To the design office,

We supply and lease equipment to restaurant chains, and we want to add a waitress robot: a friendly human figure on wheels that carries dishes on two trays from kitchen to table. Expect 1,000 a year. Our aim is a works cost of 4,000 euros each, with the tooling spread over three years.

It carries 5 kg, half on each tray. Seated guests help themselves, so the trays should lie between 600 and 1,000 mm above the floor, and a 170 mm glass must fit on the lower one. Guests should be able to hear it and answer it. Aisles are narrow: keep it within 600 mm wide, 800 mm deep and 1,650 mm tall, and let it turn on the spot inside a 1.1 m circle. Two people lift it from a van, so 55 kg at most.

Loaded, it should travel at 0.6 m/s or more and stop within 300 mm on dry tile. Empty, it should manage 1.3 m/s on clear aisles. Floors are level, without sills, but often wet. It must find its own way, avoid people and never drive down a step. Staff need a stop button to ISO 13850. Spilled drinks and mop water must not harm it.

It runs at 24 V and works 8 hours on a charge, at a mean draw of 45 W. It docks by itself at our charging station, which has two sprung strips 70 mm apart, 240 mm above the floor, and gives 8 A. There it should fill up in 3 hours. Our wall charger has a two-pin GX16 plug.

Our fitters have hand tools only. They must be able to change a battery or a wheel in the restaurant without taking the figure apart.

Processes and suppliers are your choice.

Regards,
Purchasing, restaurant equipment

---

**What the dining room asks**

The payload is small, 49 N, but it hangs far ahead of the body. The hard cases are braking with full trays, a push at shoulder height, a wheel in a hollow, and a drink poured over the waist. I size the running gear for 53 kg loaded.

From 0.7 m/s, with 80 ms of delay and braking held to 1.5 m/s², it stops in 0.7 × 0.08 + 0.7² / (2 × 1.5) = 0.22 m. That fixes the serving speed and the braking ramp.

**Turning inside 1.1 m**

Two driven wheels, 360 mm apart, steer by their difference in speed. The choice is where to put the axle. At the back, 144 mm behind the middle, the trays' front corners would sweep √(170² + 583²) = 607 mm, a circle of 1.21 m. In the middle they sweep about 470 mm, a circle of 0.94 m. So the axle goes in the middle, with castors ahead and behind.

One castor at each end would be cheaper, but the driven wheels are sprung, so only their springs would stop the body rolling. I use four castors with 50 mm wheels, at 95 mm each side in front and 152 mm behind.

**Keeping the driven wheels on the floor**

With rigid wheels between four castors, any hollow would lift a wheel. Each drive therefore sits on a bent steel swing arm that moves about 10 mm up and down. The spring has 3 mm wire and six coils; compressed by 10.5 mm at about 7 N/mm, it presses with 73 N. With the drive's own weight each wheel stands on about 103 N, and the castors keep over half the weight.

The pivot lies 54 mm high and 110 mm ahead of the axle, so a newton at the tyre changes the wheel's load by only 54/110 = 0.49 N.

**Torque and bearings**

Starting at 1.5 m/s² takes 53 × 1.5 = 80 N, plus some 10 N of rolling drag: 90 / 2 × 0.085 = 3.8 N·m per wheel. A 100 W servo with 0.32 N·m, a 15:1 gearbox and 90% efficiency gives 4.3 N·m. At 1.5 m/s the motor turns at 2,530 of its 3,000 rpm.

The wheel's load must stay off the gearbox. A hollow C45 spindle runs in two 6805 bearings with centres 20 mm apart. With 250 N on the wheel and 150 N sideways at the tyre, the outer one takes (250 × 29.5 + 150 × 85) / 20 = 1.0 kN, against a static rating of some 2.9 kN. The rims are die-cast, with moulded rubber tyres.

**Arms that only look as if they move**

Driven arms would be livelier. But the trays hang at least 371 mm ahead of the shoulders, so with half of the 49 N each shoulder would hold 24.5 × 0.371 = 9.1 N·m all day, twice the rating of a wheel's gear motor. Against the price aim, that settles it: the arms are fixed.

Inside each arm run two laser-cut cores of 4 mm S355, joined by an aluminium spacer at the elbow. Even if the whole moment acted at the elbow's weakest section, through bolt and dowel holes (about 660 mm³), the stress would be 14 MPa. Four posts in the hands carry the upper tray's frame and stand on both sides of the tray's middle, so the tray doesn't tip on them. Two aluminium struts join the frames, and the lower frame is also screwed through the skirt to the mast.

**The skeleton under the skin**

An 8 mm steel plate carries the running gear. Hexagonal pillars lift two 3 mm aluminium decks above it, and a welded 30 × 2 mm square tube stands on the upper one. By my estimate the loaded robot overturns forward at less than 60 N at the shoulder, so no larger push adds to the trays' pull on the mast. That push and the trays give 42 + 14 = 56 N·m at its foot: 31 MPa on 1,815 mm³, where S235 yields at 235 MPa. The 3 mm deck under the foot takes the same moment; its bending between the pillars must still be worked out. The plate and castors also keep weight low.

**Forty-three mouldings for the price**

The figure has 43 shaped plastic pieces, which makes 43,000 a year. Laid-up glass fibre needs cheaper tools, but every piece would be trimmed by hand. I choose injection moulding, mostly in ABS, with polycarbonate for visor, lenses and ears. Sharing saves tools: both trays come from one mould, and each arm half serves left and right.

Moulding asks for even walls, mostly 2.5 to 3.5 mm, draft, and openings whose edges lean where the mould halves meet. Seams are 0.5 mm, and 1 mm where a weldment's error must be taken up. Steel and aluminium sheet is laser-cut and bent, which needs no dies of its own.

**Seeing floors, tables and people**

A lidar looks out through a slot round the front of the base. A depth camera behind the visor watches table edges and arms, and sonars look ahead and back. Six step sensors see the floor 440 mm ahead, 350 mm beside and 420 mm behind; two more look straight down ahead of the front castors. An 8-inch touch screen, a microphone and two speakers serve the guests. Sensors, computers, motors, drivers, castors and battery are bought.

**Stopping, and drinks**

The stop button acts on two channels: the drivers' enable line and a contactor. The drivers brake first. When the contactor drops, it lays a resistor across their supply, which brakes without power. Alone, that takes about 400 mm from 0.7 m/s, over the 300 mm asked. If the drivers fail, the robot also runs on for the 1.2 s until the contactor drops, up to 0.7 × 1.2 = 0.84 m. So a stronger brake that acts sooner must be worked out for that case.

Drinks that enter the waist's seams collect in a bowl. A 12 mm upstand keeps them from the leads, and an 8 mm hose drains them under the base. Both main boards have lids, the leads from the torso hang in drip loops, and a lip seal guards each wheel's bearings.

Motor leads need slack at the swing arms. One trunk of leads climbs beside the mast to screen and head, through grommets that pass the plugs.

**Building and servicing**

We build upward: plate, castors and drives, base covers, middle deck with its electronics, top deck with mast, waist and torso. Then come side panels, skirts, head, arms and trays, and the battery last.

The battery slides out at the back after two screws and three plugs. For a wheel, the robot is propped up, on a stand that must be designed to keep it from tipping; the lower band comes off with six screws, four more free the wheel, and it drops out below. A hatch in the back opens the way to the screen's plugs.

**Check against the brief**

The model that follows doesn't have the longer base, the soft tray edges, the second stop button, the stronger brake for failed drivers, the step sensor with a longer reach or the stand yet. These hold up its release.

- Size: met; about 530 wide, 720 deep and 1,500 mm tall, within 600, 800 and 1,650 mm. The soft edge makes it 780 deep.
- Turning circle: met, 0.94 m; with the soft edge 2 × √(170² + 499²) = 1,054 mm.
- Mass: my sum of the parts is about 48 kg without cables, longer base, soft edges, second stop button, stronger brake and further step sensor. Whether these fit in the 7 kg left under 55 kg isn't shown; to be worked out, then weighed.
- Payload of 5 kg: by calculation the arm cores and the mast carry it easily, but the deck under the mast isn't shown yet, and stability is missed as drawn: 39 to 59 N at the shoulder overturn the robot. Both are to be tested on the longer base.
- Trays: met; rims at 681 and 876 mm, between 600 and 1,000 mm, with 191 mm over the lower mat for a 170 mm glass.
- Speeds: met by calculation, 0.7 and 1.5 m/s against 0.6 and 1.3 m/s. The higher one needs 2 m of visible free floor.
- Stopping on dry tile: met by calculation while the drivers brake, 220 of 300 mm; missed if the resistor must brake alone. It needs a grip of 35 / (103 − 0.49 × 35) = 0.41; rubber on dry tile gives over 0.5. I expect about 295 mm on wet tile and 400 mm on grease; to be tested.
- Finding its way and its dock, people and steps: to be tested. From 0.7 m/s it stops within the 440 mm that the step sensors see, on grease only just. From 1.5 m/s it runs on 870 mm, by estimate 1,210 mm on wet tile and 1,680 mm on grease, so only the camera could save it from a step; a second sensor that sees further than that must be worked out.
- Hearing and answering: to be tested in a full dining room.
- Voltage: met, 24 V.
- Mean draw: to be tested. Computer, screen, lidar, camera and contactor take 29 of the 45 W.
- Eight hours: met by calculation, at 45 W. With 15 Ah, 24 V × 15 Ah = 360 Wh would be exactly 8 hours to empty, but the robot seeks its dock at a tenth, after 7.2 hours. So the battery has 19 Ah: 24 × 19 × 0.9 / 45 = 9.1 hours, which leaves an eighth for ageing. Its 42 cells of 3.2 Ah stand seven by six, on about 130 × 111 mm, in a case of 136 × 125 mm that fits the bay.
- Charging in 3 hours: the robot's own 29 W take 1.2 of the dock's 8 A, so from a tenth it needs 0.9 × 19 Ah / 6.8 A = 2.5 hours plus the taper; to be tested.
- Dock strips and wall plug: met in place; contacts 70 mm apart at 240 mm, and a GX16 socket. The base stands out about 45 mm behind the contacts, so whether the strips reach over it is to be tested, once the buyer has told us their reach.
- Stop button to ISO 13850: missed as drawn; it sits at the back, out of reach from in front. A second one must be in reach there, on both channels as well; a place clear of the dishes, and a way for its leads, must be worked out. The skirt behind the red head is white where the ground should be yellow, so a yellow disc lies in the button's seat and a yellow film, 80 mm across, round it.
- Spills and mop water: to be tested.
- Field service: met in layout for the battery, with hand tools only. Missed for a wheel until there is that stand: how high it must lift the robot, and how wide it must be to hold it against a push, has to be worked out.
- Cost: not costed, so the 4,000 euros aren't shown; parts, labour and a 3,000th of the tooling must be added up before release. Fixed arms, shared moulds and laser-cut sheet serve it.

The trade-off I like least is stability. A narrow base under a tall figure means that a shoulder push of about 34 N may lift the back castors, and 39 to 59 N overturn it. A blocked castor could throw it from about 1.0 m/s, so it carries at 0.7; on empty runs at 1.5 m/s that danger remains, and the aisles must be clear. So the front castors must stand further ahead and apart, on a longer base under the trays; how far must be worked out, then tested with pushes from all sides and a castor blocked at 1.5 m/s. Lidar and step sensors must move along, and the mast must take the larger push. In a hollow 9 mm deep a driven wheel keeps only about 45 N, and over one deeper than 10 mm it hangs free; how deep the hollows are must be asked of the buyer. The camera loses a table's edge 140 mm ahead of the trays, and there is no bumper. The fronts of both tray frames need a soft edge that stops the robot at a touch; its fixing and the way of its leads must be worked out. One 60 mm thick takes up the run-on from 0.2 m/s, 0.2 × 0.08 + 0.2² / (2 × 1.5) = 0.03 m, but not the 0.87 m from 1.5 m/s, so the controller slows the robot to 0.2 m/s once anyone is within 0.4 m ahead of the soft edge, or within 1.7 m on an empty run. Even on grease it could stop in that, though only just: by estimate it needs 0.40 and 1.68 m. Someone who steps in closer than that is still hit, at up to 0.7 m/s when it serves, with a run-on of 0.22 m, and at up to 1.5 m/s on an empty run; how hard must be tested at both speeds before such runs are allowed among people. The soft edge takes up neither run-on, so earlier detection or a gentler front must be designed first.

design.py (build123d, millimetres) builds the pieces and their assembly, and ends with product, the parts list, where each made piece names the folder of its shop programs. Its other words: bodies: what moves as one, the first standing still; joins: how the copies of a body hold; joints: a tree, each at 0 in the pose drawn; stops: copies that meet at the end of a range; rolls: how it runs on the floor; springs: their two ends; cables: drawn only; order: each copy with the way it comes from, and how far; show: about six seconds of the product at work; along: threaded on before the wire is fixed; carries: the load of its use; yearly: how many are made in a year; spec: the ratings, loads, sizes and flows of such a product; drives: what moves each axis; tools: tool points with their payload. Part 1 of 5:

FILE: design.py
"""Waitress robot: a two-wheeled lidar base under a fixed figure that holds two trays. It faces -y."""

import math
from functools import cache

from build123d import *


# ---------------------------------------------------------------- sizes of the skin
SEAM, WIDE_SEAM = 0.5, 1  # gap between two covers; where a weldment lies between their fixings
TAPE = 0.1  # bonding film under an inlay
WALL, SKIRT_WALL, ARM_WALL = 3, 3.5, 2.5
BOSS_D, PILOT_D, WELL_D, WELL_FLOOR = 8.5, 3.1, 9, 2.5  # for tapping screws 3.9
CLEAR = {3: 3.4, 4: 4.5, 5: 5.5, 6: 6.6, 8: 9}  # clearance holes
FLOAT = 3  # what a slot is longer than its hole
CORNER_R, ROOT_R = 1.5, 0.7  # in mouldings: inside, between two walls; at the root of a rib or boss
EDGE_R, TIP_R = 0.3, 2  # on sheet that a hand meets: brushed onto its cut edges; cut round its points
GATE_ROOM = 0.6  # round an inlay or the waist's foot, for the stub of its gate
SHUT_OFF = 4  # lean of an edge along which the halves of a mould shut on each other

# Bell of base and skirt: height, half width, front, back
BELL = [(70, 262, -280, 283), (112, 254, -277, 276), (145, 242, -274, 265), (180, 231, -270, 253), (240, 215, -262, 233), (300, 202, -253, 217),
        (420, 179, -236, 189), (560, 162, -208, 165), (680, 151, -181, 147), (760, 141, -163, 131), (850, 125, -141, 107)]
BELL_MID = -15  # its widest line, where the skirt parts
BAND = [(27, 232, -252, 253), (38, 243, -262, 264), (50, 251, -269, 272), (66, 258, -276, 279)]
BAND_FOOT, BAND_TOP = BAND[0][0], 80  # at its top the band has the bell's outline
BAND_LIP, BAND_LIP_PLAY = (2.4, 3.9, 3, 0.45), 0.25  # centres the base cover: from and to inside the skin, height, lead-in
SLOT_FLOOR, SLOT_TOP, SLOT_END, SLOT_BLEND = 148, 178, 20, 5
HEM_RIB, HEM_RIB_EDGE = (188, 1.8, 0.6), (212, 182, 165)  # inside the skirt: height, thickness at its tip, draft; x at its two ends, length
HATCH_W, HATCH_TOP, HATCH_FIN = 200, 160, (1.4, 24)  # for the battery, at the back
SLOT_WALL = (-184, 262, 209, 90)  # the lidar slot's back wall: its nose, its radius, its half width, the blend between them
LIDAR_Y, LIDAR_D = -226, 41
SKIRT_TOP, WAIST_SLOPE, RIM_ROUND = 799, 0.2, 3  # the rim's height over the axle, its rise toward the back, and its rounded shoulder
SEAL_FROM, SEAL_TO, SEAL_T, SEAL_GAP, SPIGOT_WALL = 6, 14, 3, 2, 2.5  # foam between skirt and waist ring: its edges under the rim, free and fitted thickness
# Front half of a side loop, from its top down: height, reach of the strip's outer edge, height and reach of its inner edge
LOOP = [(762, 0, 726, 0), (755, 35, 720, 30), (727, 67, 696, 59), (679, 93, 654, 84), (599, 116, 585, 107), (507, 134, 505, 123), (402, 147, 401, 137),
        (310, 156, 310, 146), (255, 156, 258, 146), (223, 145, 230, 137), (207, 122, 216, 117), (201, 88, 211, 85), (200, 45, 210, 44), (200, 0, 210, 0)]
LOOP_LEAN = 19  # backward, from its bottom to its top
GATE_POCKET, GATE_POCKET_D, GATE_POCKET_SKIN = (146, 146.3, 290), 10, 1  # in the back skirt's edge, for the stub of a strip's gate: middle of its floor, width, what stays over it
SONAR_Z, SONAR_PITCH, SONAR_D, SONAR_RING, SONAR_PLATE = 280, 54, 14, 18, (90, 23)
RING_RISE, RING_TOP = 34, (123, -137, 93)  # waist ring: height, and half width, front and back of its top
UPSTAND = (12, 2)  # round the opening in the ring's floor: height, thickness
DRAIN, DRAIN_SPOUT, DRAIN_HOLE, HOSE, HOSE_TIE = (58, -77), (8, 6, 22), 14, (8, 10), (1, 2.5)  # place; spout: diameter and bore at its tip, length; hose: bore, diameter
WAIST = [(0.26, 107, -125, 78), (0.57, 96, -117, 66), (1, 85, -110, 54)]  # share of its height, half width, front, back
WAIST_INSET = 2.3  # of its foot, in the ring's top
WAIST_TOP, WAIST_TOP_SLOPE = 950, 0.68  # inside the torso, which trims it to an even seam

# Torso: its shells part along a direction that rises toward the front
TORSO_RISE = 48
TORSO = Plane((0, 0, 1080), (1, 0, 0), (0, -math.cos(math.radians(TORSO_RISE)), math.sin(math.radians(TORSO_RISE))))
COLLAR_EDGE = [(0, -132, 845), (48, -125, 852), (86, -104, 882), (107, -88, 930), (113, -82, 975), (117, -72, 1015), (127, -57, 1053), (145, -36, 1087),
               (161, 0, 1124), (167, 46, 1159), (160, 98, 1192), (134, 150, 1220), (78, 194, 1239), (0, 209, 1245)]  # half of it, from the belly up
BIB_EDGE = [(0, 899), (35, 904), (58, 920), (70, 949), (74, 990), (75, 1040), (78, 1084), (91, 1121), (112, 1160), (124, 1201), (118, 1239), (94, 1266), (52, 1283), (0, 1288)]  # half width, height
BIB_LINE = [(-153, 870), (-149, 900), (-138, 947), (-122, 988), (-91, 1066), (-60, 1144), (-42, 1178), (-13, 1208), (20, 1229), (65, 1251), (120, 1274), (165, 1289), (210, 1300)]
BIB_CROWN, BIB_T, BIB_LEDGE = 1600, 2.8, 10
BIB_SPRUE, BIB_SPRUE_TAB, BIB_SPRUE_HOLE = (0, 116), 22, 8  # under the neck
BACK_POLE, BACK_FULL = (0, -162), 1.9  # deepest place of the back
BACK_OPENING, BACK_OPENING_AT, BACK_LAP, BACK_HATCH_T = (176, 154, 25), 36, 5, 2.5  # service opening: width, length, corner; its place along the torso; its hatch
SCREEN_W, SCREEN_LOW, SCREEN_HIGH = 128, BIB_LINE[3], BIB_LINE[5]  # the window
BEZEL = (5, 14, 22, 3)  # line round the window: beside, below and above it, corner
NECK_Y, NECK_TOP, NECK_SEAM = 80, 1318, (2, 0.7)  # the seam round it: its row, its step
NECK_LAND = 0.9  # its foot ends blunt
NECK_ROWS = [(0, 60, 72, -1), (0.2, 54, 62, 1), (0.42, 51, 56, 2.5), (0.75, 48.5, 50.5, 3), (1, 47.5, 48, 3)]  # share of its height, half width, half depth, set back

# Head: z forward and a little down, y up. Rows: z, half width, top, bottom, fullness, share of the face's curve
HEAD_NOD = 9
HEAD = Plane((0, 66, 1395), (1, 0, 0), (0, -math.cos(math.radians(HEAD_NOD)), -math.sin(math.radians(HEAD_NOD))))
FACE_ROWS = [(0, 95, 102, -103, 2.25, 0), (30, 93.5, 100.4, -102, 2.3, 0.25), (62, 89, 98, -100, 2.5, 0.55), (90, 83, 94, -95, 2.8, 0.8), (107, 77, 88, -87, 3.1, 0.95), (115, 72, 83, -80, 3.4, 1)]
FACE_RADII, FACE_LEAN = (140, 470), 0.24
SKULL_DEPTH, SKULL_FULL, SKULL_POLE = 165, 2.5, 30
VISOR_T, MASK_T = 1.8, 1.2
EYE_X, EYE_APEX, EYE_SPAN, EYE_DROP, EYE_LINE = 36, 26, 18, 18, 4.5
MOUTH_APEX, MOUTH_SPAN, MOUTH_RISE = -32, 14, 11
STROKES = [(EYE_X, EYE_APEX, EYE_SPAN, EYE_DROP), (-EYE_X, EYE_APEX, EYE_SPAN, EYE_DROP), (0, MOUTH_APEX, MOUTH_SPAN, -MOUTH_RISE)]
NECK_OPENING = (50.3, 54.3)
EAR_AT, EAR_R, EAR_W, EAR_ARC, EAR_T = (8, -52), 32, 5, 150, 1.4
# Lines on the head's sides, through places (y, z): temple, jaw, and the cheek's arc
TEMPLE_LINE, JAW_LINE, CHEEK_LINE = [(39, -60), (44, -30), (47, 4)], [(-23, -60), (-29, -30), (-38, 28), (-42, 58)], [(0, 72), (-42, 58), (-76, 80)]
LINE_W, LINE_DEEP = 1.2, 0.5

# Arms: flat paddles that lean outward; x along a limb, z across its thickness
ARM_CENTRE, ARM_LEAN, ARM_SWING = (228, 27, 1012), 13, 25
UPPER = dict(length=180, width=63, taper=-0.11, full=2.4, thick=22, bow=16)  # half sizes
FORE = dict(length=178, width=54, taper=0, full=2.8, thick=21, bow=-3)
SHOULDER_U, ELBOW_U = -116, 138  # along the upper arm
FORE_INSET, FORE_ELBOW = 46, -143  # the forearm's middle plane, and the elbow along it
ARM_COVER = dict(at=24, length=140, width=43, taper=-0.12, full=2.5)
FORE_COVER = dict(at=-68, length=99, width=44, taper=0.1, full=3.8)
PALM = dict(at=119, length=47, width=37, taper=-0.16, full=2.8)
INLAY_T, ELBOW_CAP_D = 1.6, 26
BED_EDGE_R = 0.5  # blunts the edge of the forearm cover's bed, where the skin is steep
SHOULDER_COVER_D, SHOULDER_BLEND = (90, 66), (0.4, 0.56)  # at the torso and at the arm; shares of its length and of its taper
SHOULDER_COVER_TOP = (51, -0.12)  # its edge along the collar's rim, which closes the beam's notch: reach from the beam, slope

TRAY_W, TRAY_L, TRAY_DEEP, TRAY_RIM, TRAY_T = 340, 250, 17, 16, 2.5
TRAY_PLAY = 0.8  # in its frame, which clears the round under the rim
UPPER_TRAY, LOWER_TRAY = (0, -295, 876), (0, -314, 681)  # middle of the rim's top
STRUT_Y, STRUT_X, STRUT_W, STRUT_T = -396, (165, 183), (58, 30), 8  # at its foot and at its head
STRUT_PANEL, STRUT_SCREWS, STRUT_THREAD = (0.07, 0.72, 9, 1.5), (36, 16), 9  # sunk panel: from and to as shares of the height, margin, depth; screw pitch at foot and head

# ---------------------------------------------------------------- sizes of the inside
PLATE_Z, PLATE_T, PLATE_SIZE = 30, 8, (228, 248)
PLATE_TOP = PLATE_Z + PLATE_T
DECK_T, MIDDLE_Z, TOP_Z = 3, SLOT_TOP + SEAM, 400
MIDDLE_TOP, TOP_TOP = MIDDLE_Z + DECK_T, TOP_Z + DECK_T
PILLAR_AF, PILLAR_THREAD = 14, 20
BAND_FLANGE, BAND_SLOT = 18, 6  # the slots point to the middle, the way the moulding shrinks


def pairs(*spots):
    """Each spot on the left, then on the right."""
    return [(side * x, *rest) for x, *rest in spots for side in (1, -1)]


def square(pitch_x, pitch_y, x=0, y=0):
    return [(x + i * pitch_x / 2, y + j * pitch_y / 2) for j in (-1, 1) for i in (1, -1)]


def circle_of(count, d, start=0):
    return [(d / 2 * math.cos(a := math.radians(start + 360 * k / count)), d / 2 * math.sin(a)) for k in range(count)]


PILLARS = square(160, 176)
BAND_SCREWS = [(0, -240), (0, 240)] + pairs((196, -112), (201, 100))
COVER_SCREWS = [(0, -167)] + pairs((185, -88), (180, 115), (100, 205))
COVER_OPENING = [(0, -155), (70, -155), (204, -60), (204, 50), (150, 150), (70, 205), (0, 215)]

# Drive: places along the axle count from the robot's middle
WHEEL_D, WHEEL_W, TRACK, RIM_D, RIM_WALL, RIM_WEB = 170, 40, 360, 150, 3.5, 5
AXLE_Z = WHEEL_D / 2
MOTOR_FACE, MOTOR_SIDE, MOTOR_PARTS, MOTOR_PILOT, MOTOR_SHAFT = 136, 60, (50, 62, 18), (50, 3), (14, 30)  # 60 mm servo face; gearbox, motor, encoder
MOTOR_BOLTS = circle_of(4, 70, 45)
MOTOR_TORQUE, GEAR_RATIO, GEAR_EFFICIENCY, MOTOR_OVERLOAD = 0.32, 15, 0.9, 2.8
# It serves at 0.7 m/s. With 80 ms of delay and braking held to 1.5 m/s2 (the loaded robot's back castors lift at 2.3) it then stops in 220, on wet tile in 295, on a greasy floor in 400.
# Its top speed is for empty runs on mapped aisles, while the camera sees 2000 of free floor: 870, 1210 and 1680. It reverses at 0.3 m/s (55 to 90),
# and crawls at 0.2 (30 to 45) wherever a step sensor gets no echo, or anyone is within 400 ahead of the trays' soft edge (1700 on an empty run)
TOP_SPEED = 1500  # mm a second, set in the drivers; the motors then turn at 2530 of their 3000 rpm
KEY_W, KEY_L, KEY_AT, KEY_SEAT, KEY_WAY = 5, 20, 17, 3, 2.3  # DIN 6885 A
BEARING_BORE, BEARING_D, BEARING_W, BEARING_AT = 25, 37, 7, (11, 31)  # 6805-2RS C3; from the motor's face
BEARING_FLOAT, BEARING_SPACER = 0.3, (25.1, 28)  # of the motor-side outer ring; bore and diameter of the sleeve between the inner rings
HOUSING_FLANGE, HOUSING_D, HOUSING_L, HOUSING_SHOULDER, HOUSING_SEAT = (80, 8), 48, 46, 34, BEARING_D + 0.02  # H7
SEAL_BORE, SEAL_W, END_CAP, SEAL_GRIP = 28, 6, (20, 4), 0.2
SPINDLE_FROM, SPINDLE_FLANGE, SPINDLE_PILOT = 7, (56, 48, 55), (24, 4)  # flange: diameter, from, to
WHEEL_BOLTS = circle_of(4, 42, 45)
# The pivot is low and far ahead: a newton at the tyre changes the wheel's load by half a newton, and the rated torque doesn't skid it
PIVOT_Y, PIVOT_Z, PIN_D, BUSH_D, BUSH_L, BUSH_FLANGE = -110, 54, 12, 14, 12, (20, 1)
BLOCK_W, BLOCK_H, BLOCK_L, BLOCK_NOSE, BLOCK_THREAD, SIDE_PLAY = 40, 30, 75, 15, 15, 0.3
BLOCK_BOLTS, BLOCK_DOWELS = [(10, 15), (-10, 52)], [(-10, 15), (10, 52)]  # from the pivot
DOWEL_D, BLOCK_DOWEL_L, SHOULDER_DOWEL_L, ELBOW_DOWEL_L = 5, 16, 10, 16
DOWEL_TIGHT, DOWEL_EASY = DOWEL_D - 0.02, DOWEL_D + 0.02  # reamed
DOWEL_PAIRED = DOWEL_D + 0.1  # reamed, where an arm core goes over two round dowels
DIAMOND = (DOWEL_D - 0.02, 1, 3.6, 7)  # relieved end of a block's second pin: over its lands, their width, across, length; the holes' distance may stray by 0.11
DIAMOND_COLLAR, DIAMOND_PLAY = (7, 1), 0.5  # its collar is caught between a countersink in the block and the plate
DIAMOND_SINK = DIAMOND_COLLAR[0] + 2 * (DIAMOND_COLLAR[1] + DIAMOND_PLAY)
PIN_HEAD, PIN_END = (18, 3), 4
SWING_T, SWING_UNDER, SWING_WEB_Y, SWING_WEB_W, SWING_NOSE = 4, 129, (-40, 62), 37, (42, 94)  # the nose's lower and upper edge
CHEEK_OUT = MOTOR_FACE + HOUSING_FLANGE[1]  # inner faces of the swing arm's cheeks
CHEEK_IN = CHEEK_OUT - BLOCK_W - 2 * (BUSH_FLANGE[1] + SIDE_PLAY)
SWING_X = (CHEEK_IN + CHEEK_OUT) / 2
SPRING_Y, SPRING_D, SPRING_WIRE, SPRING_COILS, SPRING_FREE = -5, 30, 3, 6, 52
SEAT_FLANGE, SEAT_SPIGOT = (34, 2), (23, 8)
SPRING_FITTED = MIDDLE_Z - SWING_UNDER - SWING_T - 2 * SEAT_FLANGE[1]
BUFFER_Y, BUFFER_D, BUFFER_H = 40, 20, 30
DROOP_Y, DROOP_TOP, DROOP_L, DROOP_HEAD = 50, 114.5, 80, (13, 5.3)
CASTORS = pairs((95, -200), (152, 144))  # as near to the rim as their swing allows
CASTOR_H, CASTOR_D, CASTOR_W, CASTOR_TRAIL, CASTOR_HOLES, CASTOR_ROOM, CASTOR_NOTCH = 70, 50, 20, 18, 48, 94, (28, 8)  # the band's notch: height, draft
BRIDGE_T = 6
FRONT_BRIDGE, FRONT_BOLTS = [(0, -160), (147, -160), (158, -116), (181, -116), (181, -150), (126, -234), (0, -234)], pairs((34, -222), (170, -128))
BACK_BRIDGE, BACK_BOLTS = [(0, 104), (187, 104), (187, 179), (120, 205), (0, 205)], pairs((96, 116), (102, 188))
BRIDGE_TOP, SPACER_D, SPACER_L = CASTOR_H + BRIDGE_T, 14, CASTOR_H - PLATE_TOP
BATTERY, BATTERY_Y, BATTERY_PLAY, BED_T = (136, 125, 72), 178, 0.8, 5
BATTERY_Z = BRIDGE_TOP + BED_T
STRAP_Y, STRAP_W, STRAP_T, STRAP_X, STRAP_PITCH, HATCH_SCREW_Z = 170, 60, 2, 80, 24, 130
PAD, PAD_SQUEEZED = (40, 20, 10), 7
LIDAR_BODY, LIDAR_Z, LIDAR_HEAD, LIDAR_HOLES, LIDAR_BOLTS, LIDAR_BRACKET_T = (50, 40), 103, 32, square(40, 40), pairs((12, -174)), 3
# Step sensors stand on tabs of the middle deck and look at the floor: through the lidar's slot, 440 ahead of the castors and 350 beside the wheels; through the back skirt, 420 behind.
# Two more look straight down through the front castors' wells, 55 ahead of their treads
STEP_TABS = [(30, -197, 0, 25, 14), (139, -98, 55, 22, 14), (124, 142, 160, 25, 33)]  # on the left: root, heading from straight ahead, dip, hole's height along the tab
EDGE_SENSORS = [(x, y - 37) for x, y in CASTORS[:2]]
STEP_SENSOR, STEP_NUT, STEP_AHEAD, STEP_HOLE, STEP_TAB_W, STEP_WINDOW = (12, 45), (17, 4), 8, 12.3, 24, 16

DRIVER, DRIVERS, DRIVER_HOLES, UNIT_FLANGE = (70, 100, 32), pairs((84, -155)), square(56, 90), 3
RAIL_Y, RAIL_L, RAIL_HOLES, RAIL = 10, 206, pairs((97, 0)), (35, 7.5, 27, 1)  # top-hat rail, EN 60715
MODULE, TERMINAL_Z = (18, 84, 44, 45, 66), 28  # rail modules: width, length, shoulder, nose length, height
FUSE_X, CONTACTOR_X, RETURN_X, BREAKER_X, CHARGE_RETURN_X, SOCKET_FUSE_X, DIODES_X, CHARGE_FUSE_X = (MODULE[0] * k for k in (4.5, 3, 1.5, 0.5, -0.5, -1.5, -3, -4.5))
BRAKE_POLE_X, MAIN_POLE_X, DOCK_DIODE_X, WALL_DIODE_X = (x + k * MODULE[0] / 2 for x in (CONTACTOR_X, DIODES_X) for k in (1, -1))
RESISTOR, RESISTOR_AT, RESISTOR_BODY, RESISTOR_HOLES, RESISTOR_LEADS = (90, 40, 20), (138, 69), 66, pairs((39, 0)), (6, 12)  # its leads: from the middle, height
COMPUTER, COMPUTER_Y, COMPUTER_HOLES = (124, 76, 28), -145, square(114, 56)
BOARD_T, BOARD_CORNER, BOARD_HOLE, STANDOFF_L, STANDOFF_D = 1.6, 3, 3.2, 8, 4.2
BOARD, POWER_Y, CONTROL_Y, BOARD_MARGIN = (120, 76), 150, 102, 5
LID, LID_SHIFT, LID_CORNER, LID_POST = (136, 110, 1.5), -11, 6, (5.5, 50, 6)  # roof over a board and its leads' way in; post: across flats, length, threads
GROMMET_HOLE, GROMMET_BORE, NECK_HOLE, NECK_BORE = 25, 19, 14, 10  # the bores pass the plugs
PEG_HOLE, PEG_BORE, PEG_D, GROMMET_LIP = 10, 6, 6.5, 2  # covers that no screw could reach stand on pegs in rubber grommets
MIDDLE_GROMMETS, TOP_GROMMETS = pairs((32, -100), (85, 135)) + [(0, -130)], pairs((48, 50), (16, 50)) + [(0, -90)]
# Tabs that carry the skirt: x of the front and of the back fixings, their height, front face, back face
MIDDLE_TABS, TOP_TABS, SPIDER_TABS = (70, 25, 200, -236, 218), (72, 45, 425, -196, 150), (28, 28, 658, -170, 128)
# Tabs that carry the side panels: outer face, pegs' height, their pitch
TOP_SIDE, SPIDER_SIDE = (154, 425, 100), (132, 658, 52)
TOP_OUTLINE = [(0, -190), (88, -190), (148, -90), (148, 50), (88, 144), (0, 144)]
TAB_W, TAB_END, CLINCH_HOLE = 22, 10, 5.4  # a tab's width, and what it has beyond its hole
MIDDLE_DECK, WHEEL_ROOM = (224, 254, -8), 5  # half width, half length, middle
WHEEL_BAY, HOUSING_BAY = WHEEL_D + 4, 36  # in the bottom plate, open to the side
TRAY_PAD_Y = LOWER_TRAY[1] + TRAY_L / 2
STOP_PAD, BUTTON_PAD, SOCKET_PAD, CONTACT_PADS = (0, 131, 725), (0, 154, 590), (0, 196, 360), pairs((35, 224, 240))
REAR_SENSOR_Z, REAR_SONAR_X = 300, 54
STOP_HOLE, BUTTON_HOLE, SOCKET_HOLE = 22.3, 19.2, 16.2
STOP_DISC, STOP_FILM = (30.5, 48, 0.5), (54, 80, 0.3)  # yellow ground in the stop button's seat and round it: bore, diameter, thickness
CONTACT_AF, CONTACT_H, CONTACT_FACE, CONTACT_SHOULDER, CONTACT_STUD, CONTACT_RELIEF = 24, 14, 22, 10, 16, (4.6, 2)
CONTACT_WASHER, TERMINAL_T, LOCK_WASHER = (6.4, 18, 1.6), 0.8, (6.1, 11.8, 1.6)

MAST_Y, MAST_SIDE, TUBE_WALL, FRAME_SIDE = -20, 30, 2, 25
FOOT_T, MAST_FOOT, MAST_FOOT_T, MAST_BOLTS = 6, 104, 8, square(76, 76)
SPIDER_Z, SPIDER_T, ACCESS_HOLE = 640, 3, 13
MAST_PIN, RIB_PIN, RIB_PINS_AT = (5, 40), (4, 30), (165, 245)  # spring pins that place spider and ribs for welding; up the spine
WAIST_Z, WAIST_T, WAIST_PLATE = 792, 4, (140, 140)
SPINE_Z, SPINE_FOOT, SPINE_BOLTS, RING_SCREWS = WAIST_Z + WAIST_T, 68, square(50, 50), square(116, 80)
TRUNK_Y = 30
CORE_T, CORE_AT, CORE_W, SHOULDER_PLATE_D, SHOULDER_BOLTS = 4, -8, 36, 48, circle_of(4, 37)
ELBOW_D, ELBOW_PILOT, ELBOW_THREAD, ELBOW_BOLTS = 36, (10, 3), 13.5, circle_of(4, 25, 45)
SHOULDER_DOWELS, ELBOW_DOWELS = circle_of(3, 37, 60)[::2], circle_of(2, 25)
ELBOW_L = FORE_INSET + CORE_AT - CORE_T / 2
ELBOW_DOWEL_OUT = 4.5  # two dowels stand out of each face of the spacer
UPPER_SCREWS, FORE_SCREWS, PALM_SCREW = (-60, 25, 85), (-95, -25), 122
POST_D, POST_L, POSTS, POST_DROP = 12, 24, (98, 146), 15
FRAME_T, FRAME_SIZE, FRAME_FLANGE, FRAME_LIP, SINK_D = 3, (376, 256), 72, (300, 10), 6.8
RIB_T, RIB_X, BIB_TABS, BACK_TABS = 2, 45, [(-202, -40), (36, 74)], [(138, -102), (30, -136)]  # along and across the torso
RIB_BACK, RIB_THROAT, RIB_WINDOW = [(-150, -75), (-60, -122)], [(148, -80), (75, -58), (48, -45)], [(-120, -52), (-62, -84), (14, -40), (14, 10), (-40, -8)]
RIB_TAB = 20
SCREEN_CASE, SCREEN_SHIFT = (140, 184), -2  # round an 8 inch 4:3 panel of 136 x 174
SCREEN_FACE, SCREEN_BACK, SCREEN_HOLES = -6.8, -26, square(2 * RIB_X, 100)
GASKET_W, GASKET_CORNER, BEAD_W = 6, 6, 1.6
SPEAKERS, SPEAKER_W, SPEAKER_D = pairs((56, 78)), -114, 50
SPINE_SLOT, BEAM_NOTCH = (76, -233, -80), 38  # the slot passes the spine's foot: width, from and to along the torso
NECK_PLATE, NECK_PLATE_T, NECK_BOLTS, NECK_CABLE = 58, 4, square(42, 42), (0, 18)
BRACKET_T, BRACKET_FRONT, BRACKET_TOP, BRACKET_BACK = 3, 66, 72, -116  # in the head's frame
BRACKET_W, BOOM_W = 100, 28
FACE_SCREWS, FACE_PILOT, SKULL_SCREWS = pairs((40, 56), (40, -42)), 12, pairs((20, 46))
EYE_BOARD, EYE_BOARD_AT, EYE_SCREWS = (116, 72), (0, 0, 79), pairs((52, -5), (8, 30))
# A depth camera behind the visor sees 100 x 75 degrees: a table's edge or an arm in the trays' way until it is 140 ahead of them, and the floor from 1100 to 3500 ahead of the castors
CAMERA, CAMERA_AT, CAMERA_EARS, CAMERA_SCREWS, CAMERA_WINDOW, CAMERA_SOCKET = (54, 26, 14), (0, -57, 101), (74, 10, 2), pairs((32, 0)), (44, 22, 5), -16
LENS_FOOT, LENS_TOP, LENS_DRAFT = 82, 125, 0.5
STUD_L, SONAR_L, SPEAKER_H, SOCKET_H, LIDAR_SOCKET, BATTERY_SOCKET = 35, 28, 16, 6, 20, (42, 20, 30)
STOP_DEEP, STOP_TRAVEL, BUTTON_DEEP, BUTTON_TRAVEL, SOCKET_PINS = 47, 5, 37, 2.5, (3.8, 12)
MOTOR_LEADS = [(-96, 7), (-121, 5)]  # power and encoder: place along the axle, diameter
DRIVER_SOCKETS = {"plus": (-24, 25), "minus": (-8, 25), "motor": (8, 25), "encoder": (24, 25), "bus": (0, 5)}
COMPUTER_SOCKETS = {"supply": (-42, 26), "lidar": (-26, 26), "camera": (-8, 26), "screen": (10, 26), "control": (30, 26)}
SCREEN_SOCKETS = {"supply": (-28, -14), "data": (28, -14), "left": (32, 18), "right": (-32, 18), "face": (30, 72)}
POWER_PLUGS = {"chargers": (-42, -31), "screen": (-28, -31), "computer": (-17, -31), "control": (4, -31), "supply": (26, -31), "coil": (41, -31), "button": (12, 31), "stop": (-12, 31)}
CONTROL_PLUGS = {"computer": (0, -23), "supply": (0, 27), "dock": (18, 27), "battery": (-18, 27),
                 **{f"{hand} {name}": (side * x, y) for hand, side in (("left", 1), ("right", -1))
                    for name, x, y in (("driver", 12, -23), ("step 1", 24, -23), ("step 2", 34, -23), ("step 3", 44, -23), ("edge", 44, -10), ("sonar 1", 31, 27), ("sonar 2", 43, 27))}}
EYE_PLUG = (0, -4)


# ---------------------------------------------------------------- sculpted forms
# A skin is a list of rings, each a list of points; solids are lofted through them.
UP = Vector(0, 0, 1)
ON_BASE = (Align.CENTER, Align.CENTER, Align.MIN)
ON_TOP = (Align.CENTER, Align.CENTER, Align.MAX)


def between(rows, at):
    """The row at `at` on smooth curves through rows, whose first column rises."""
    def slope(k):
        if k in (0, len(rows) - 1):
            a, b = (rows[0], rows[1]) if k == 0 else (rows[-2], rows[-1])
            return [(q - p) / (b[0] - a[0]) for p, q in zip(a, b)]
        h, g = rows[k][0] - rows[k - 1][0], rows[k + 1][0] - rows[k][0]
        return [((b - a) * g / h + (c - b) * h / g) / (g + h) for a, b, c in zip(*rows[k - 1:k + 2])]

    k = min(max(sum(r[0] <= at for r in rows) - 1, 0), len(rows) - 2)
    h = rows[k + 1][0] - rows[k][0]
    t = (at - rows[k][0]) / h
    return [(1 + 2 * t) * (1 - t) ** 2 * a + t * (1 - t) ** 2 * h * p + t * t * (3 - 2 * t) * b + t * t * (t - 1) * h * q for a, b, p, q in zip(rows[k], rows[k + 1], slope(k), slope(k + 1))]


def oval(full=2.0, count=32):
    """Points round a unit oval, from its -y end: 2 is a circle, 3 is full, 6 nearly square."""
    ways = [(math.sin(2 * math.pi * k / count), -math.cos(2 * math.pi * k / count)) for k in range(count)]
    return [(c / (r := (abs(c) ** full + abs(s) ** full) ** (1 / full)), s / r) for c, s in ways]


def egg(half, front, back, mid, height, slope=0.0, count=32):
    """A ring that is widest at y = mid, in a plane that rises toward the back by slope."""
    return [Vector(half * c, y := mid + s * (back - mid if s > 0 else mid - front), height + slope * y) for c, s in oval(count=count)]


def finer(ring):
    """The same ring with a point between each two."""
    return [q for k, p in enumerate(ring) for q in (p, ((p + ring[(k + 1) % len(ring)]) * 9 - ring[k - 1] - ring[(k + 2) % len(ring)]) / 16)]


def centre(ring):
    return sum(ring, Vector()) / len(ring)


def raised(ring, by):
    return [p + UP * by for p in ring]


def stepped(ring, inward, up=0.0):
    """A ring that runs anticlockwise, moved inward as seen from above, and up."""
    ways = [(ring[(k + 1) % len(ring)] - p) / (ring[(k + 1) % len(ring)] - p).length ** 2 + (p - ring[k - 1]) / (p - ring[k - 1]).length ** 2 for k, p in enumerate(ring)]
    return [p + UP.cross(way).normalized() * inward + UP * up for p, way in zip(ring, ways)]


def inset(skin, depth):
    """The skin moved inward, square to itself, by depth (one number, or one for each ring)."""
    def way(a, b, c):
        return ((b - a) / (b - a).length ** 2 + (c - b) / (c - b).length ** 2).normalized()

    def along(i, j):
        k = min(max(i, 1), len(skin) - 2)
        middle = way(*(skin[n][j] for n in (k - 1, k, k + 1)))
        return middle if k == i else (skin[i][j] - skin[k][j]).normalized() * 2 * (i - k) - middle

    normals = [[way(ring[j - 1], p, ring[(j + 1) % len(ring)]).cross(along(i, j)).normalized() for j, p in enumerate(ring)] for i, ring in enumerate(skin)]
    sign = math.copysign(1, normals[0][0].dot(centre(skin[0]) - skin[0][0]))
    depths = depth if isinstance(depth, list) else [depth] * len(skin)
    return [[p + n * (sign * d) for p, n in zip(ring, row)] for ring, row, d in zip(skin, normals, depths)]


def round_off(before, corner, after, radius=CORNER_R):
    """The rings of a round that takes the place of the ring `corner`, between its two neighbours."""
    def arc(a, p, b):
        back, ahead = (a - p).normalized(), (b - p).normalized()
        reach = radius / math.tan(math.radians(back.get_angle(ahead)) / 2)
        return [p + (back * (1 - t) ** 2 + ahead * t * t) * reach for t in (0, 1 / 3, 2 / 3, 1)]
    return [list(ring) for ring in zip(*map(arc, before, corner, after))]


def flattened(ring):
    middle = centre(ring)
    normal = sum(((a - middle).cross(b - middle) for a, b in zip(ring, ring[1:] + ring[:1])), Vector()).normalized()
    return [p - normal * (p - middle).dot(normal) for p in ring]


def outline(ring):
    return Wire([Edge.make_spline(ring, periodic=True, parameters=list(range(len(ring) + 1)))])


def lofted(*runs, hollow=False):
    """A solid through skins and single rings, ruled from each to the next. Hollow: the last leads back to the first; else both ends are flat."""
    runs = [[run] if isinstance(run[0], Vector) else list(run) for run in runs]
    if not hollow:
        runs[0][0], runs[-1][-1] = flattened(runs[0][0]), flattened(runs[-1][-1])
    steps = [[a[-1], b[0]] for a, b in zip(runs, runs[1:] + runs[:hollow]) if a[-1] is not b[0]]
    faces = [face for run in runs + steps if len(run) > 1 for face in Shell.make_loft([outline(ring) for ring in run], ruled=len(run) == 2).faces()]
    return Solid(Shell(faces + ([] if hollow else [Face(outline(runs[0][0])), Face(outline(runs[-1][-1]))])))


def prism(ring, way, reach=400, arcs=4):
    """The ring's outline, as seen along way, drawn out by reach to both sides."""
    way = Vector(way)
    edge = outline([p - way * (p.dot(way) + reach) for p in ring]).edge()
    return Solid.extrude(Face(Wire([edge.trim(k / arcs, (k + 1) / arcs) for k in range(arcs)])), way * 2 * reach)


def shrunk(ring, share, toward=None):
    toward = centre(ring) if toward is None else toward
    return [toward + (p - toward) * share for p in ring]


def half_shell(skin, wall, lip, crown=None, pocket=None):
    """A moulded half with its rim down: a lip of that height (negative: the rebate for it), a wall that grows to crown, and from ring number `pocket` on the visor's bed."""
    rim, sunk = skin[0], VISOR_T + MASK_T + TAPE
    if lip > 0:
        edge = [stepped(rim, wall - 0.1, -lip), stepped(rim, wall / 2 + 0.2, -lip), stepped(rim, wall / 2 + 0.15)]
        foot = stepped(rim, wall, 0.5)
    else:
        edge = [stepped(rim, wall / 2, 0.3 - lip), stepped(rim, wall / 2 - 0.1)]
        foot = stepped(rim, wall + 0.1, 0.3 - lip)
    if pocket is None:
        return lofted(skin[::-1], *edge[::-1], [foot] + above(inset(skin, [wall + ((crown or wall) - wall) * min(k / 3, 1) for k in range(len(skin))]), foot))
    inner = inset(skin, [wall + (sunk - 0.3) * min(k / pocket, 1) ** 2 for k in range(len(skin))])
    bed = inset(skin, sunk)[pocket:]
    bed[0] = stepped(bed[0], 0.2)
    cove = round_off(*inner[pocket - 1:pocket + 2], 2 * CORNER_R)
    return lofted(bed[::-1], skin[pocket::-1], *edge[::-1], [foot] + above(inner[:pocket], foot) + cove[:1], cove, inner[pocket + 1:])


def above(skin, ring, by=2.5):
    return [r for r in skin if min(p.Z - q.Z for p, q in zip(r, ring)) > by]


def under(skin, depth, reach=40):
    """All that lies deeper than depth under a half shell's skin."""
    rings = inset(skin, depth)
    return lofted([Vector(p.X, p.Y, min(q.Z for q in rings[0]) - reach) for p in rings[0]], rings)


def layer(skin, region, top, bottom):
    """What lies inside region between two depths under the skin."""
    return (region if top is None else region & under(skin, top)) - under(skin, bottom, 60)


def meets(shape, start, way):
    """Where a line from start first meets shape, and the shape's normal there."""
    start, way = Vector(start), Vector(way)
    hits = [hit for face in shape.faces() for hit in face.find_intersection_points(Axis(start, way)) if (hit[0] - start).dot(way) > 0]
    return min(hits, key=lambda hit: (hit[0] - start).length)


def cone(start, way, d, length, draft=0.6):
    """A drafted pin that widens from d at start."""
    return Solid.make_cone(d / 2, d / 2 + length * math.tan(math.radians(draft)), length, Plane(Vector(start), z_dir=Vector(way)))


def rod(start, way, d, length):
    return Solid.make_cylinder(d / 2, length, Plane(Vector(start), z_dir=Vector(way)))


def boss(shell, start, way, d=BOSS_D, sink=1.2):
    """A boss from its free end at start into the wall of shell."""
    point, normal = meets(shell, start, way)
    normal = normal if normal.dot(Vector(way)) > 0 else -normal
    return cone(start, way, d, (point - Vector(start)).length + 3 * d).split(Plane(point + normal * sink, z_dir=normal), Keep.BOTTOM)


def pilot(shell, start, way, deepest=30):
    """A boss's blind hole, down to the wall."""
    return rod(start, way, PILOT_D, min((meets(shell, start, way)[0] - Vector(start)).length - 1.5, deepest))


def well(start, way, d=WELL_D, floor=WELL_FLOOR, length=70, grow=0.0):
    """The hollow of a screw well whose floor bears at start."""
    return cone(Vector(start) + Vector(way) * (floor - grow), way, d + 2 * grow, length)


def add_pegs(shell, spots, way):
    """Hollow pegs for the grommets in tabs whose outer faces lie at spots; a boss ends on each grommet's lip."""
    way, long, lead = Vector(way), DECK_T + GROMMET_LIP, 2
    add([boss(shell, p + way * GROMMET_LIP, way) for p in spots])
    add([cone(p - way * long, way, PEG_D, long + GROMMET_LIP, 0.5) for p in spots])
    add([Solid.make_cone(PEG_D / 2 - 0.7, PEG_D / 2, lead, Plane(p - way * (long + lead), z_dir=way)) for p in spots])
    add([pilot(shell, p - way * (long + lead), way) for p in spots], mode=Mode.SUBTRACT)


def slot_through(start, way, d, length):
    """An upright slot, to take up what weldment and moulding stray."""
    with BuildPart() as slot:
        with BuildSketch(Plane(Vector(start), UP, Vector(way))):
            SlotOverall(d + FLOAT, d)
        extrude(amount=length)
    return slot.part


def creases(shape, inside=True):
    """The edges at which two faces of shape meet in a sharp inside (or outside) corner."""
    sides = {}
    for face in shape.faces():
        for edge in face.edges():
            sides.setdefault(edge, []).append((face, edge))

    def sharp(first, second):
        point = first[1] @ 0.5
        return first[0].normal_at(point).cross(second[0].normal_at(point)).dot(first[1] % 0.5) * (-1 if inside else 1) > 0.5
    return ShapeList(edge for edge, faces in sides.items() if len(faces) == 2 and sharp(*faces))


# ---------------------------------------------------------------- skins
@cache
def bell_skin():
    heights = (70, 100, 135, 175, 220, 265, 310, 360, 410, 460, 515, 570, 620, 680, 735, 790, 850)
    return [egg(*between(BELL, z)[1:], BELL_MID, z) for z in heights]


@cache
def bell(depth=0.0):
    return lofted(inset(bell_skin(), depth))


def bell_front(x, z, side=-1):
    """y of the bell's front (or back: side 1)."""
    _, half, front, back = between(BELL, z)
    return BELL_MID + ((front if side < 0 else back) - BELL_MID) * math.sqrt(1 - (x / half) ** 2)


def on_flank(p):
    """A point of the left flank, in the flank's frame: x is the robot's y, y its height, z its x."""
    _, half, front, back = between(BELL, p.Y)
    return Vector(p.X, p.Y, half * math.sqrt(1 - ((p.X - BELL_MID) / ((front if p.X < BELL_MID else back) - BELL_MID)) ** 2))


def loop_edge(inner):
    half = [(row[2:] if inner else row[:2]) for row in LOOP]
    share = lambda z: (z - LOOP[-1][0]) / (LOOP[0][0] - LOOP[-1][0])
    mid = lambda z: BELL_MID + LOOP_LEAN * (share(z) - share(z) ** 60)  # its very top lies on the skirt's parting
    return finer([Vector(mid(z) - reach, z) for z, reach in half] + [Vector(mid(z) + reach, z) for z, reach in half[-2:0:-1]])


def flank(ring, depth=0.0):
    """A ring laid on the flank, depth under the skin."""
    def sunk(p):
        q = on_flank(p)
        normal = (on_flank(p + Vector(1, 0)) - on_flank(p - Vector(1, 0))).cross(on_flank(p + Vector(0, 1)) - on_flank(p - Vector(0, 1))).normalized()
        return q - UP * (depth / normal.Z)
    return [sunk(p) for p in ring]


def under_rim(down):
    """A ring on the bell's skin, so far under the skirt's sloping rim."""
    def point(c, s):
        z = SKIRT_TOP
        for _ in range(6):
            _, half, front, back = between(BELL, z)
            y = BELL_MID + s * (back - BELL_MID if s > 0 else BELL_MID - front)
            z = SKIRT_TOP - down + WAIST_SLOPE * y
        return Vector(half * c, y, z)
    return [point(c, s) for c, s in oval()]


def seal_skin(depth, beyond=0.0):
    """The band in which the waist's seal lies, depth under the bell's skin."""
    return inset([under_rim(down) for down in (SEAL_FROM, (SEAL_FROM + SEAL_TO) / 2, SEAL_TO + beyond)], depth)


def ring_spigot(inward=0.0):
    return seal_skin(SKIRT_WALL + SEAL_GAP + inward, 1)


def ring_skin():
    foot, top = stepped(ring_spigot()[0], 0.2), egg(*RING_TOP, BELL_MID, 0)
    plans = [(t, [a + (b - a) * (0.1 * t + 0.9 * t * t) for a, b in zip(foot, top)]) for t in (0, 0.25, 0.5, 0.75, 1)]
    return [[Vector(p.X, p.Y, SKIRT_TOP - 3 + (RING_RISE + 3) * t + WAIST_SLOPE * p.Y) for p in ring] for t, ring in plans]


def in_torso(x, y, z):
    return TORSO.to_local_coords(Vector(x, y, z))


def both_sides(half):
    return finer(half + [Vector(-p.X, p.Y, p.Z) for p in half[-2:0:-1]])


@cache
def bib_line():
    return [tuple(in_torso(0, y, z))[1:] for y, z in BIB_LINE]


def on_bib(p, depth=0.0):
    return Vector(p.X, p.Y, between(bib_line(), p.Y)[1] - p.X ** 2 / (2 * BIB_CROWN) - depth)


def bib_point(x, z):
    return on_bib(in_torso(x, between([row[::-1] for row in BIB_LINE], z)[1], z))


@cache
def bib_edge():
    return [on_bib(p) for p in both_sides([bib_point(x, z) for x, z in BIB_EDGE])]


@cache
def collar_skin():
    """The white band from its outer edge up to the bib, a little rounded."""
    low, high = both_sides([in_torso(*p) for p in COLLAR_EDGE]), [on_bib(p, -0.6) for p in stepped(bib_edge(), -2.5)]
    shares = (0, 0.25, 0.5, 0.75, 1)
    ruled = [[p + (q - p) * t for p, q in zip(low, high)] for t in shares]
    room = [min(max((q - p).dot(inner - p), 0) / 16, 1) for p, q, inner in zip(low, high, stepped(low, 1))]  # flatter at the nape, for draft
    return [[p + (q - p) * k for p, q, k in zip(ring, full, room)] for ring, full in zip(ruled, inset(ruled, [-12 * t * (1 - t) for t in shares]))]


@cache
def back_skin():
    """The torso's back, with its crown down; its rings start at the left shoulder, and lose the collar's waist as they close in."""
    rim, pole, skin = stepped(collar_skin()[0], WALL + 0.5, -2), Vector(0, *BACK_POLE), []
    start = min(range(len(rim)), key=lambda k: (rim[k] - in_torso(*SHOULDER)).length)
    rim = rim[start:] + rim[:start]
    for turn in map(math.radians, (0, 8, 18, 30, 42, 54, 66, 78, 88)):
        wide, deep = math.cos(turn) ** (2 / BACK_FULL) - 0.05 * math.sin(turn) * math.cos(turn), math.sin(turn) ** (2 / BACK_FULL)
        skin.append([Vector(p.X * wide, pole.Y + (p.Y - pole.Y) * wide, p.Z + (pole.Z - p.Z) * deep) for p in rim])
        for _ in range(len(skin)):
            rim = [(rim[k - 1] + p * 2 + rim[(k + 1) % len(rim)]) / 4 for k, p in enumerate(rim)]
    return skin


@cache
def torso_room(depth):
    """The torso's back as a solid, depth under its skin, in the torso's frame."""
    rings = inset(back_skin(), depth)
    return lofted([Vector(p.X, p.Y, 200) for p in rings[0]], rings)


def waist_skin(inward=0.0):
    """From the ring's top up into the torso."""
    rows, low = [(0, RING_TOP[0] - WAIST_INSET, RING_TOP[1] + WAIST_INSET, RING_TOP[2] - WAIST_INSET)] + WAIST, SKIRT_TOP + RING_RISE
    rings = [egg(*between(rows, t)[1:], BELL_MID, low + (WAIST_TOP - low) * t, WAIST_SLOPE + (WAIST_TOP_SLOPE - WAIST_SLOPE) * t) for t in (0, 0.15, 0.3, 0.5, 0.75, 1)]
    return [[Vector(q.X, q.Y, p.Z + (WAIST_SLOPE + (WAIST_TOP_SLOPE - WAIST_SLOPE) * t) * (q.Y - p.Y)) for p, q in zip(ring, stepped(ring, inward))] for ring, t in zip(rings, (0, 0.15, 0.3, 0.5, 0.75, 1))]


def neck_skin(inward=0.0):
    def foot(p):
        z = between(BIB_LINE, p.Y)[1]
        for _ in range(8):
            q = in_torso(p.X, p.Y, z)
            z += on_bib(q).Z - q.Z
        return z + WIDE_SEAM

    plans = [(t, egg(a - inward, NECK_Y + back - b + inward, NECK_Y + back + b - inward, NECK_Y + back, 0)) for t, a, b, back in NECK_ROWS]
    feet = [foot(p) for p in plans[0][1]]
    return [[Vector(p.X, p.Y, z + (NECK_TOP - max(inward, 0) - z) * t) for p, z in zip(ring, feet)] for t, ring in plans]


def face_curve(x, y):
    return x * x / (2 * FACE_RADII[0]) + y * y / (2 * FACE_RADII[1]) + FACE_LEAN * y


@cache
def face_skin():
    def ring(z, half, top, bottom, full, curve):
        return [Vector(x := half * c, y := (top + bottom) / 2 + (top - bottom) / 2 * s, z - curve * face_curve(x, y)) for c, s in oval(full, 40)]
    z, half, top, bottom, full, _ = FACE_ROWS[-1]
    return [ring(*row) for row in FACE_ROWS] + [ring(z + 1.5 * (1 - k), half * k, top * k, bottom * k, full, 1) for k in (0.85, 0.65, 0.45, 0.25, 0.04)]


@cache
def skull_skin():
    """The back of the head, with its crown up."""
    turns = [math.radians(a) for a in (0, 7, 16, 27, 39, 51, 63, 74, 83, 88.5)]
    shares = [(math.cos(a) ** (2 / SKULL_FULL) - 0.03 * math.sin(a) * math.cos(a), math.sin(a) ** (2 / SKULL_FULL)) for a in turns]
    return [[Vector(p.X * wide, SKULL_POLE + (p.Y - SKULL_POLE) * wide, SEAM + SKULL_DEPTH * deep) for p in face_skin()[0]] for wide, deep in shares]


def paddle_plan(length, width, taper, full, at=0, grow=0.0, **_):
    return [Vector(at - (length + grow) * s, (width + grow) * (1 - taper * s) * c) for c, s in oval(full, 40)]


def paddle_skin(limb, side):
    """One half of a limb with its crown up: side 1 is the outer half, -1 the inner."""
    shares = [(math.cos(a) ** 0.8 - 0.015 * math.sin(a) * math.cos(a), math.sin(a) ** 0.8) for a in map(math.radians, (0, 7, 16, 26, 37, 48, 59, 69, 77, 83, 87, 89))]
    return [[Vector(x := p.X * wide, p.Y * wide, SEAM / 2 + limb["thick"] * high - side * limb["bow"] * (x / limb["length"]) ** 2) for p in paddle_plan(**limb)] for wide, high in shares]

def arm_frames(side):
    """Planes of upper arm and forearm on that side (1: left); z points outward."""
    lean, swing = math.radians(ARM_LEAN), math.radians(ARM_SWING)
    out, down, ahead = Vector(side * math.cos(lean), 0, math.sin(lean)), Vector(side * math.sin(lean), 0, -math.cos(lean)), Vector(0, -1, 0)
    upper = Plane(Vector(side * ARM_CENTRE[0], *ARM_CENTRE[1:]), down * math.cos(swing) + ahead * math.sin(swing), out)
    return upper, Plane(upper.from_local_coords((ELBOW_U, 0, -FORE_INSET)) - ahead * FORE_ELBOW, ahead, out)


UPPER_ARM, FOREARM = zip(*(arm_frames(side) for side in (1, -1)))
FLANK = Plane((0, 0, 0), (0, 1, 0), (1, 0, 0))
SHOULDER = UPPER_ARM[0].from_local_coords((SHOULDER_U, 0, CORE_AT - FOOT_T))  # the beam's left end
SCREEN = Plane((Vector(0, *SCREEN_LOW) + Vector(0, *SCREEN_HIGH)) / 2, (1, 0, 0), (0, SCREEN_LOW[1] - SCREEN_HIGH[1], SCREEN_HIGH[0] - SCREEN_LOW[0]))
SCREEN_H = math.dist(SCREEN_LOW, SCREEN_HIGH)


# ---------------------------------------------------------------- base and skirt
def mirror_half(half):
    """A closed outline from its left half, which starts and ends on the middle line."""
    return half + [(-x, y) for x, y in half[::-1] if x]


@cache
def band_top():
    side, front, back = (meets(bell(), (0, BELL_MID, BAND_TOP), way)[0] for way in ((1, 0, 0), (0, -1, 0), (0, 1, 0)))
    return BAND_TOP, side.X, front.Y, back.Y


def band_ring(z, inward=0.0):
    """Its widest line moves from under the axle, at its foot, to the bell's."""
    _, half, front, back = between(BAND + [band_top()], z)
    return egg(half - inward, front + inward, back - inward, BELL_MID * (1 - ((BAND_TOP - z) / (BAND_TOP - BAND_FOOT)) ** 2), z)


def band_skin(inward=0.0):
    return [band_ring(z, inward) for z in (BAND_TOP, *[row[0] for row in BAND[::-1]])]


def band_lip(grow=0.0):
    """The lip's outer face, from its root to its tip."""
    start, _, high, lead = BAND_LIP
    return [band_ring(BAND_TOP, start - grow), raised(band_ring(BAND_TOP, start + lead - grow), high + 2 * grow)]


def castor_notches():
    """Room for the castors' swing, under the band's edge"""
    height, draft = CASTOR_NOTCH
    return [cone((x, y, BAND_FOOT - 1), UP, CASTOR_ROOM, height, -draft) for x, y in CASTORS]


def make_base_band():
    """Grey bowl under the base; its flange lies against the bottom plate. With it off, a wheel is unscrewed from the side and comes out below."""
    outer, opening, (_, wall, high, _) = band_skin(), band_ring(BAND_FOOT, BAND_FLANGE), BAND_LIP
    inner = [band_ring(z, SKIRT_WALL * more) for z, more in ((PLATE_Z, 1.4), (40, 1.3), (50, 1.15), (66, 1.1))] + [band_ring(BAND_TOP, wall)]
    with BuildPart() as band:
        add(lofted(outer, opening, raised(opening, PLATE_Z - BAND_FOOT), inner, raised(band_ring(BAND_TOP, wall - 0.1), high), band_lip()[::-1], hollow=True))
        fillet(creases(band.part).sort_by(Axis.Z)[0], CORNER_R)
        add(hatch_way(1).split(Plane.XY.offset(BAND_TOP + SEAM / 2)), mode=Mode.SUBTRACT)  # the battery slides out over the edge here
        with BuildSketch():
            with Locations(*[Pos(x, y) * Rot(0, 0, math.degrees(math.atan2(y, x))) for x, y in BAND_SCREWS]):
                SlotOverall(BAND_SLOT, CLEAR[4])
        extrude(amount=PLATE_TOP, mode=Mode.SUBTRACT)
        add(castor_notches(), mode=Mode.SUBTRACT)
    return band.part


def slot_room(grow=0.0):
    """The lidar's slot, open to the front; its back wall has draft."""
    nose, radius, half, blend = SLOT_WALL
    with BuildPart() as room:
        with BuildSketch(Plane.XY.offset(SLOT_FLOOR - grow)):
            with Locations((0, SLOT_END)):
                Rectangle(600, 400, align=(Align.CENTER, Align.MAX))
            with BuildSketch(mode=Mode.SUBTRACT):
                with Locations((0, nose + radius)):
                    Circle(radius)
                    Rectangle(2 * half, 3 * radius, mode=Mode.INTERSECT)
                fillet(vertices().group_by(Axis.Y)[0], blend)
            fillet(vertices().group_by(Axis.Y)[-1].filter_by(lambda v: abs(v.X) < half + 1), 8)
            if grow:
                offset(amount=grow)
        extrude(amount=50, taper=-1.5)
        fillet(edges().group_by(Axis.Z)[0], SLOT_BLEND + grow)
    return room.part


def cover_room(depth):
    return bell(depth).split(Plane.XY.offset(SLOT_TOP - depth * WALL / SKIRT_WALL), Keep.BOTTOM) - slot_room(depth * WALL / SKIRT_WALL)


def hatch_way(grow=0.0):
    """The battery's way out at the back: a notch from the cover's lower edge."""
    half = HATCH_W / 2 + grow
    with BuildPart() as way:
        with BuildSketch(Plane.XZ.offset(-200)):
            Polygon(*mirror_half([(0, 0), (half + HATCH_TOP * math.tan(math.radians(SHUT_OFF)), 0), (half, HATCH_TOP + grow), (0, HATCH_TOP + grow)]), align=None)
            fillet(vertices().group_by(Axis.Y)[-1].filter_by(lambda v: v.X), 10 + grow)
        extrude(amount=-150)
    return way.part


def make_base_cover():
    with BuildPart() as room:
        add(cover_room(SKIRT_WALL))
        fillet(creases(room.part, inside=False).filter_by(lambda e: e.center().Z > BAND_TOP), CORNER_R)
    with BuildPart() as cover:
        add(cover_room(0).split(Plane.XY.offset(BAND_TOP + SEAM)))
        add(room.part, mode=Mode.SUBTRACT)
        add(lofted(band_lip(BAND_LIP_PLAY)), mode=Mode.SUBTRACT)  # rebate for the band's lip
        add([cone((x, y, MIDDLE_Z - 14), UP, BOSS_D, 14) for x, y in COVER_SCREWS])
        with BuildSketch(Plane.XY.offset(SLOT_TOP - 6)):
            Polygon(*mirror_half(COVER_OPENING), align=None)
            fillet(vertices().filter_by(lambda v: v.X), 20)
        extrude(amount=10, mode=Mode.SUBTRACT)
        add([rod((x, y, SLOT_FLOOR + 10), UP, PILOT_D, 30) for x, y in COVER_SCREWS] + [rod((0, LIDAR_Y, SLOT_FLOOR - 10), UP, LIDAR_D + 3, 20), hatch_way()], mode=Mode.SUBTRACT)
    return cover.part


HATCH_SCREWS = [Vector(p) for p in pairs((STRAP_X, STRAP_Y + STRAP_W / 2 + 2 * STRAP_T, HATCH_SCREW_Z))]


def make_battery_hatch():
    """Screwed to the strap's tabs; its two fins press the battery into the foam pad."""
    back = Vector(0, 1, 0)
    with BuildPart() as posts:
        with BuildSketch(Plane((0, BATTERY_Y + BATTERY[1] / 2, HATCH_SCREW_Z), (1, 0, 0), back)):
            with Locations(*pairs((BATTERY[0] / 2 - 10, 0))):
                Rectangle(*HATCH_FIN)
        extrude(amount=50, taper=-1)
        add([cone(p, back, WELL_D + 4, 70, 1) for p in HATCH_SCREWS])
    with BuildPart() as hatch:
        add(((bell() & hatch_way(-SEAM)) - bell(WALL)).split(Plane.XY.offset(BAND_TOP + SEAM)))
        add((posts.part & bell(WALL / 2)).solids())
        fillet(creases(hatch.part).filter_by(lambda e: abs(e.center().X) > BATTERY[0] / 2), ROOT_R)
        add([well(p, back) for p in HATCH_SCREWS], mode=Mode.SUBTRACT)
        add([rod(p - back, back, CLEAR[4], 10) for p in HATCH_SCREWS], mode=Mode.SUBTRACT)
    return hatch.part


def side_opening(grow=0.3):
    """The opening for a side panel, right through both flanks."""
    return prism([FLANK.from_local_coords(p) for p in stepped(loop_edge(False), -grow)], (1, 0, 0))


def hem_ribs(side):
    """Stiffen the narrow bands under the side openings; they have draft from the parting on."""
    (z, tip, draft), (start, end, length) = HEM_RIB, HEM_RIB_EDGE
    root, far = tip + 2 * length * math.tan(math.radians(draft)), BELL_MID + side * length
    with BuildPart() as ribs:
        with BuildSketch(Plane.YZ):
            Polygon((BELL_MID, z - tip / 2), (far, z - root / 2), (far, z + root / 2), (BELL_MID, z + tip / 2), align=None)
        extrude(amount=300, both=True)
        with BuildSketch():
            Polygon((start, BELL_MID), (end, far), (-end, far), (-start, BELL_MID), align=None)
        extrude(amount=2 * z, dir=UP, mode=Mode.SUBTRACT)
    return (ribs.part & bell(1.5)).solids()


def rim_shoulder():
    """What is taken off the skirt's rim to round it."""
    r = RIM_ROUND
    ring = lambda inward, down: on_slope(under_rim(down), inward)
    return lofted([ring(-0.1 * r, 1.2 * r), ring(0.25 * r, 0.3 * r), ring(r, -0.1 * r)], ring(-r, -r), hollow=True)


def skirt_half(side):
    """The bare front (-1) or back (1) of the skirt."""
    wall = bell() - bell(SKIRT_WALL) + hem_ribs(side)
    wall = wall.split(Plane.XY.offset(MIDDLE_Z)).split(Plane((0, 0, SKIRT_TOP), z_dir=(0, -WAIST_SLOPE, 1)), Keep.BOTTOM) - rim_shoulder()
    return wall.split(Plane((0, BELL_MID + side * WIDE_SEAM / 2, 0), z_dir=(0, side, 0))) - side_opening()


def tab_spots(side, *tabs):
    """The fixings on the front (-1) or back (1) tabs."""
    return [Vector(k * (front_x if side < 0 else back_x), front if side < 0 else back, z) for front_x, back_x, z, front, back in tabs for k in (1, -1)]


def sonar_spots():
    return [Vector(x, bell_front(x, SONAR_Z) + 2.5, SONAR_Z) for x in (SONAR_PITCH / 2, -SONAR_PITCH / 2)]


def rear_sensor_spots():
    """Two sonars, and the receiver for the dock's beacon between them"""
    return [Vector(x, bell_front(x, REAR_SENSOR_Z, 1) - 1.5, REAR_SENSOR_Z) for x in (REAR_SONAR_X, -REAR_SONAR_X, 0)]


def step_tabs():
    """For each step sensor: its tab's root, the way outward, the bend and the hole's height along the tab."""
    return [(Vector(side * x, y, MIDDLE_Z), Vector(0, -1, 0).rotate(Axis.Z, side * heading), 90 - dip, high) for x, y, heading, dip, high in STEP_TABS for side in (1, -1)]


def step_seats():
    """The tabs' outer faces, at their holes; z is the way that the sensor looks."""
    def seat(root, out, angle, high):
        c, s = math.cos(math.radians(angle)), math.sin(math.radians(angle))
        return Plane(root + out * (2 * DECK_T * s + high * c) + UP * (2 * DECK_T * (1 - c) + high * s), UP.cross(out), out * s - UP * c)
    return [seat(*tab) for tab in step_tabs()]
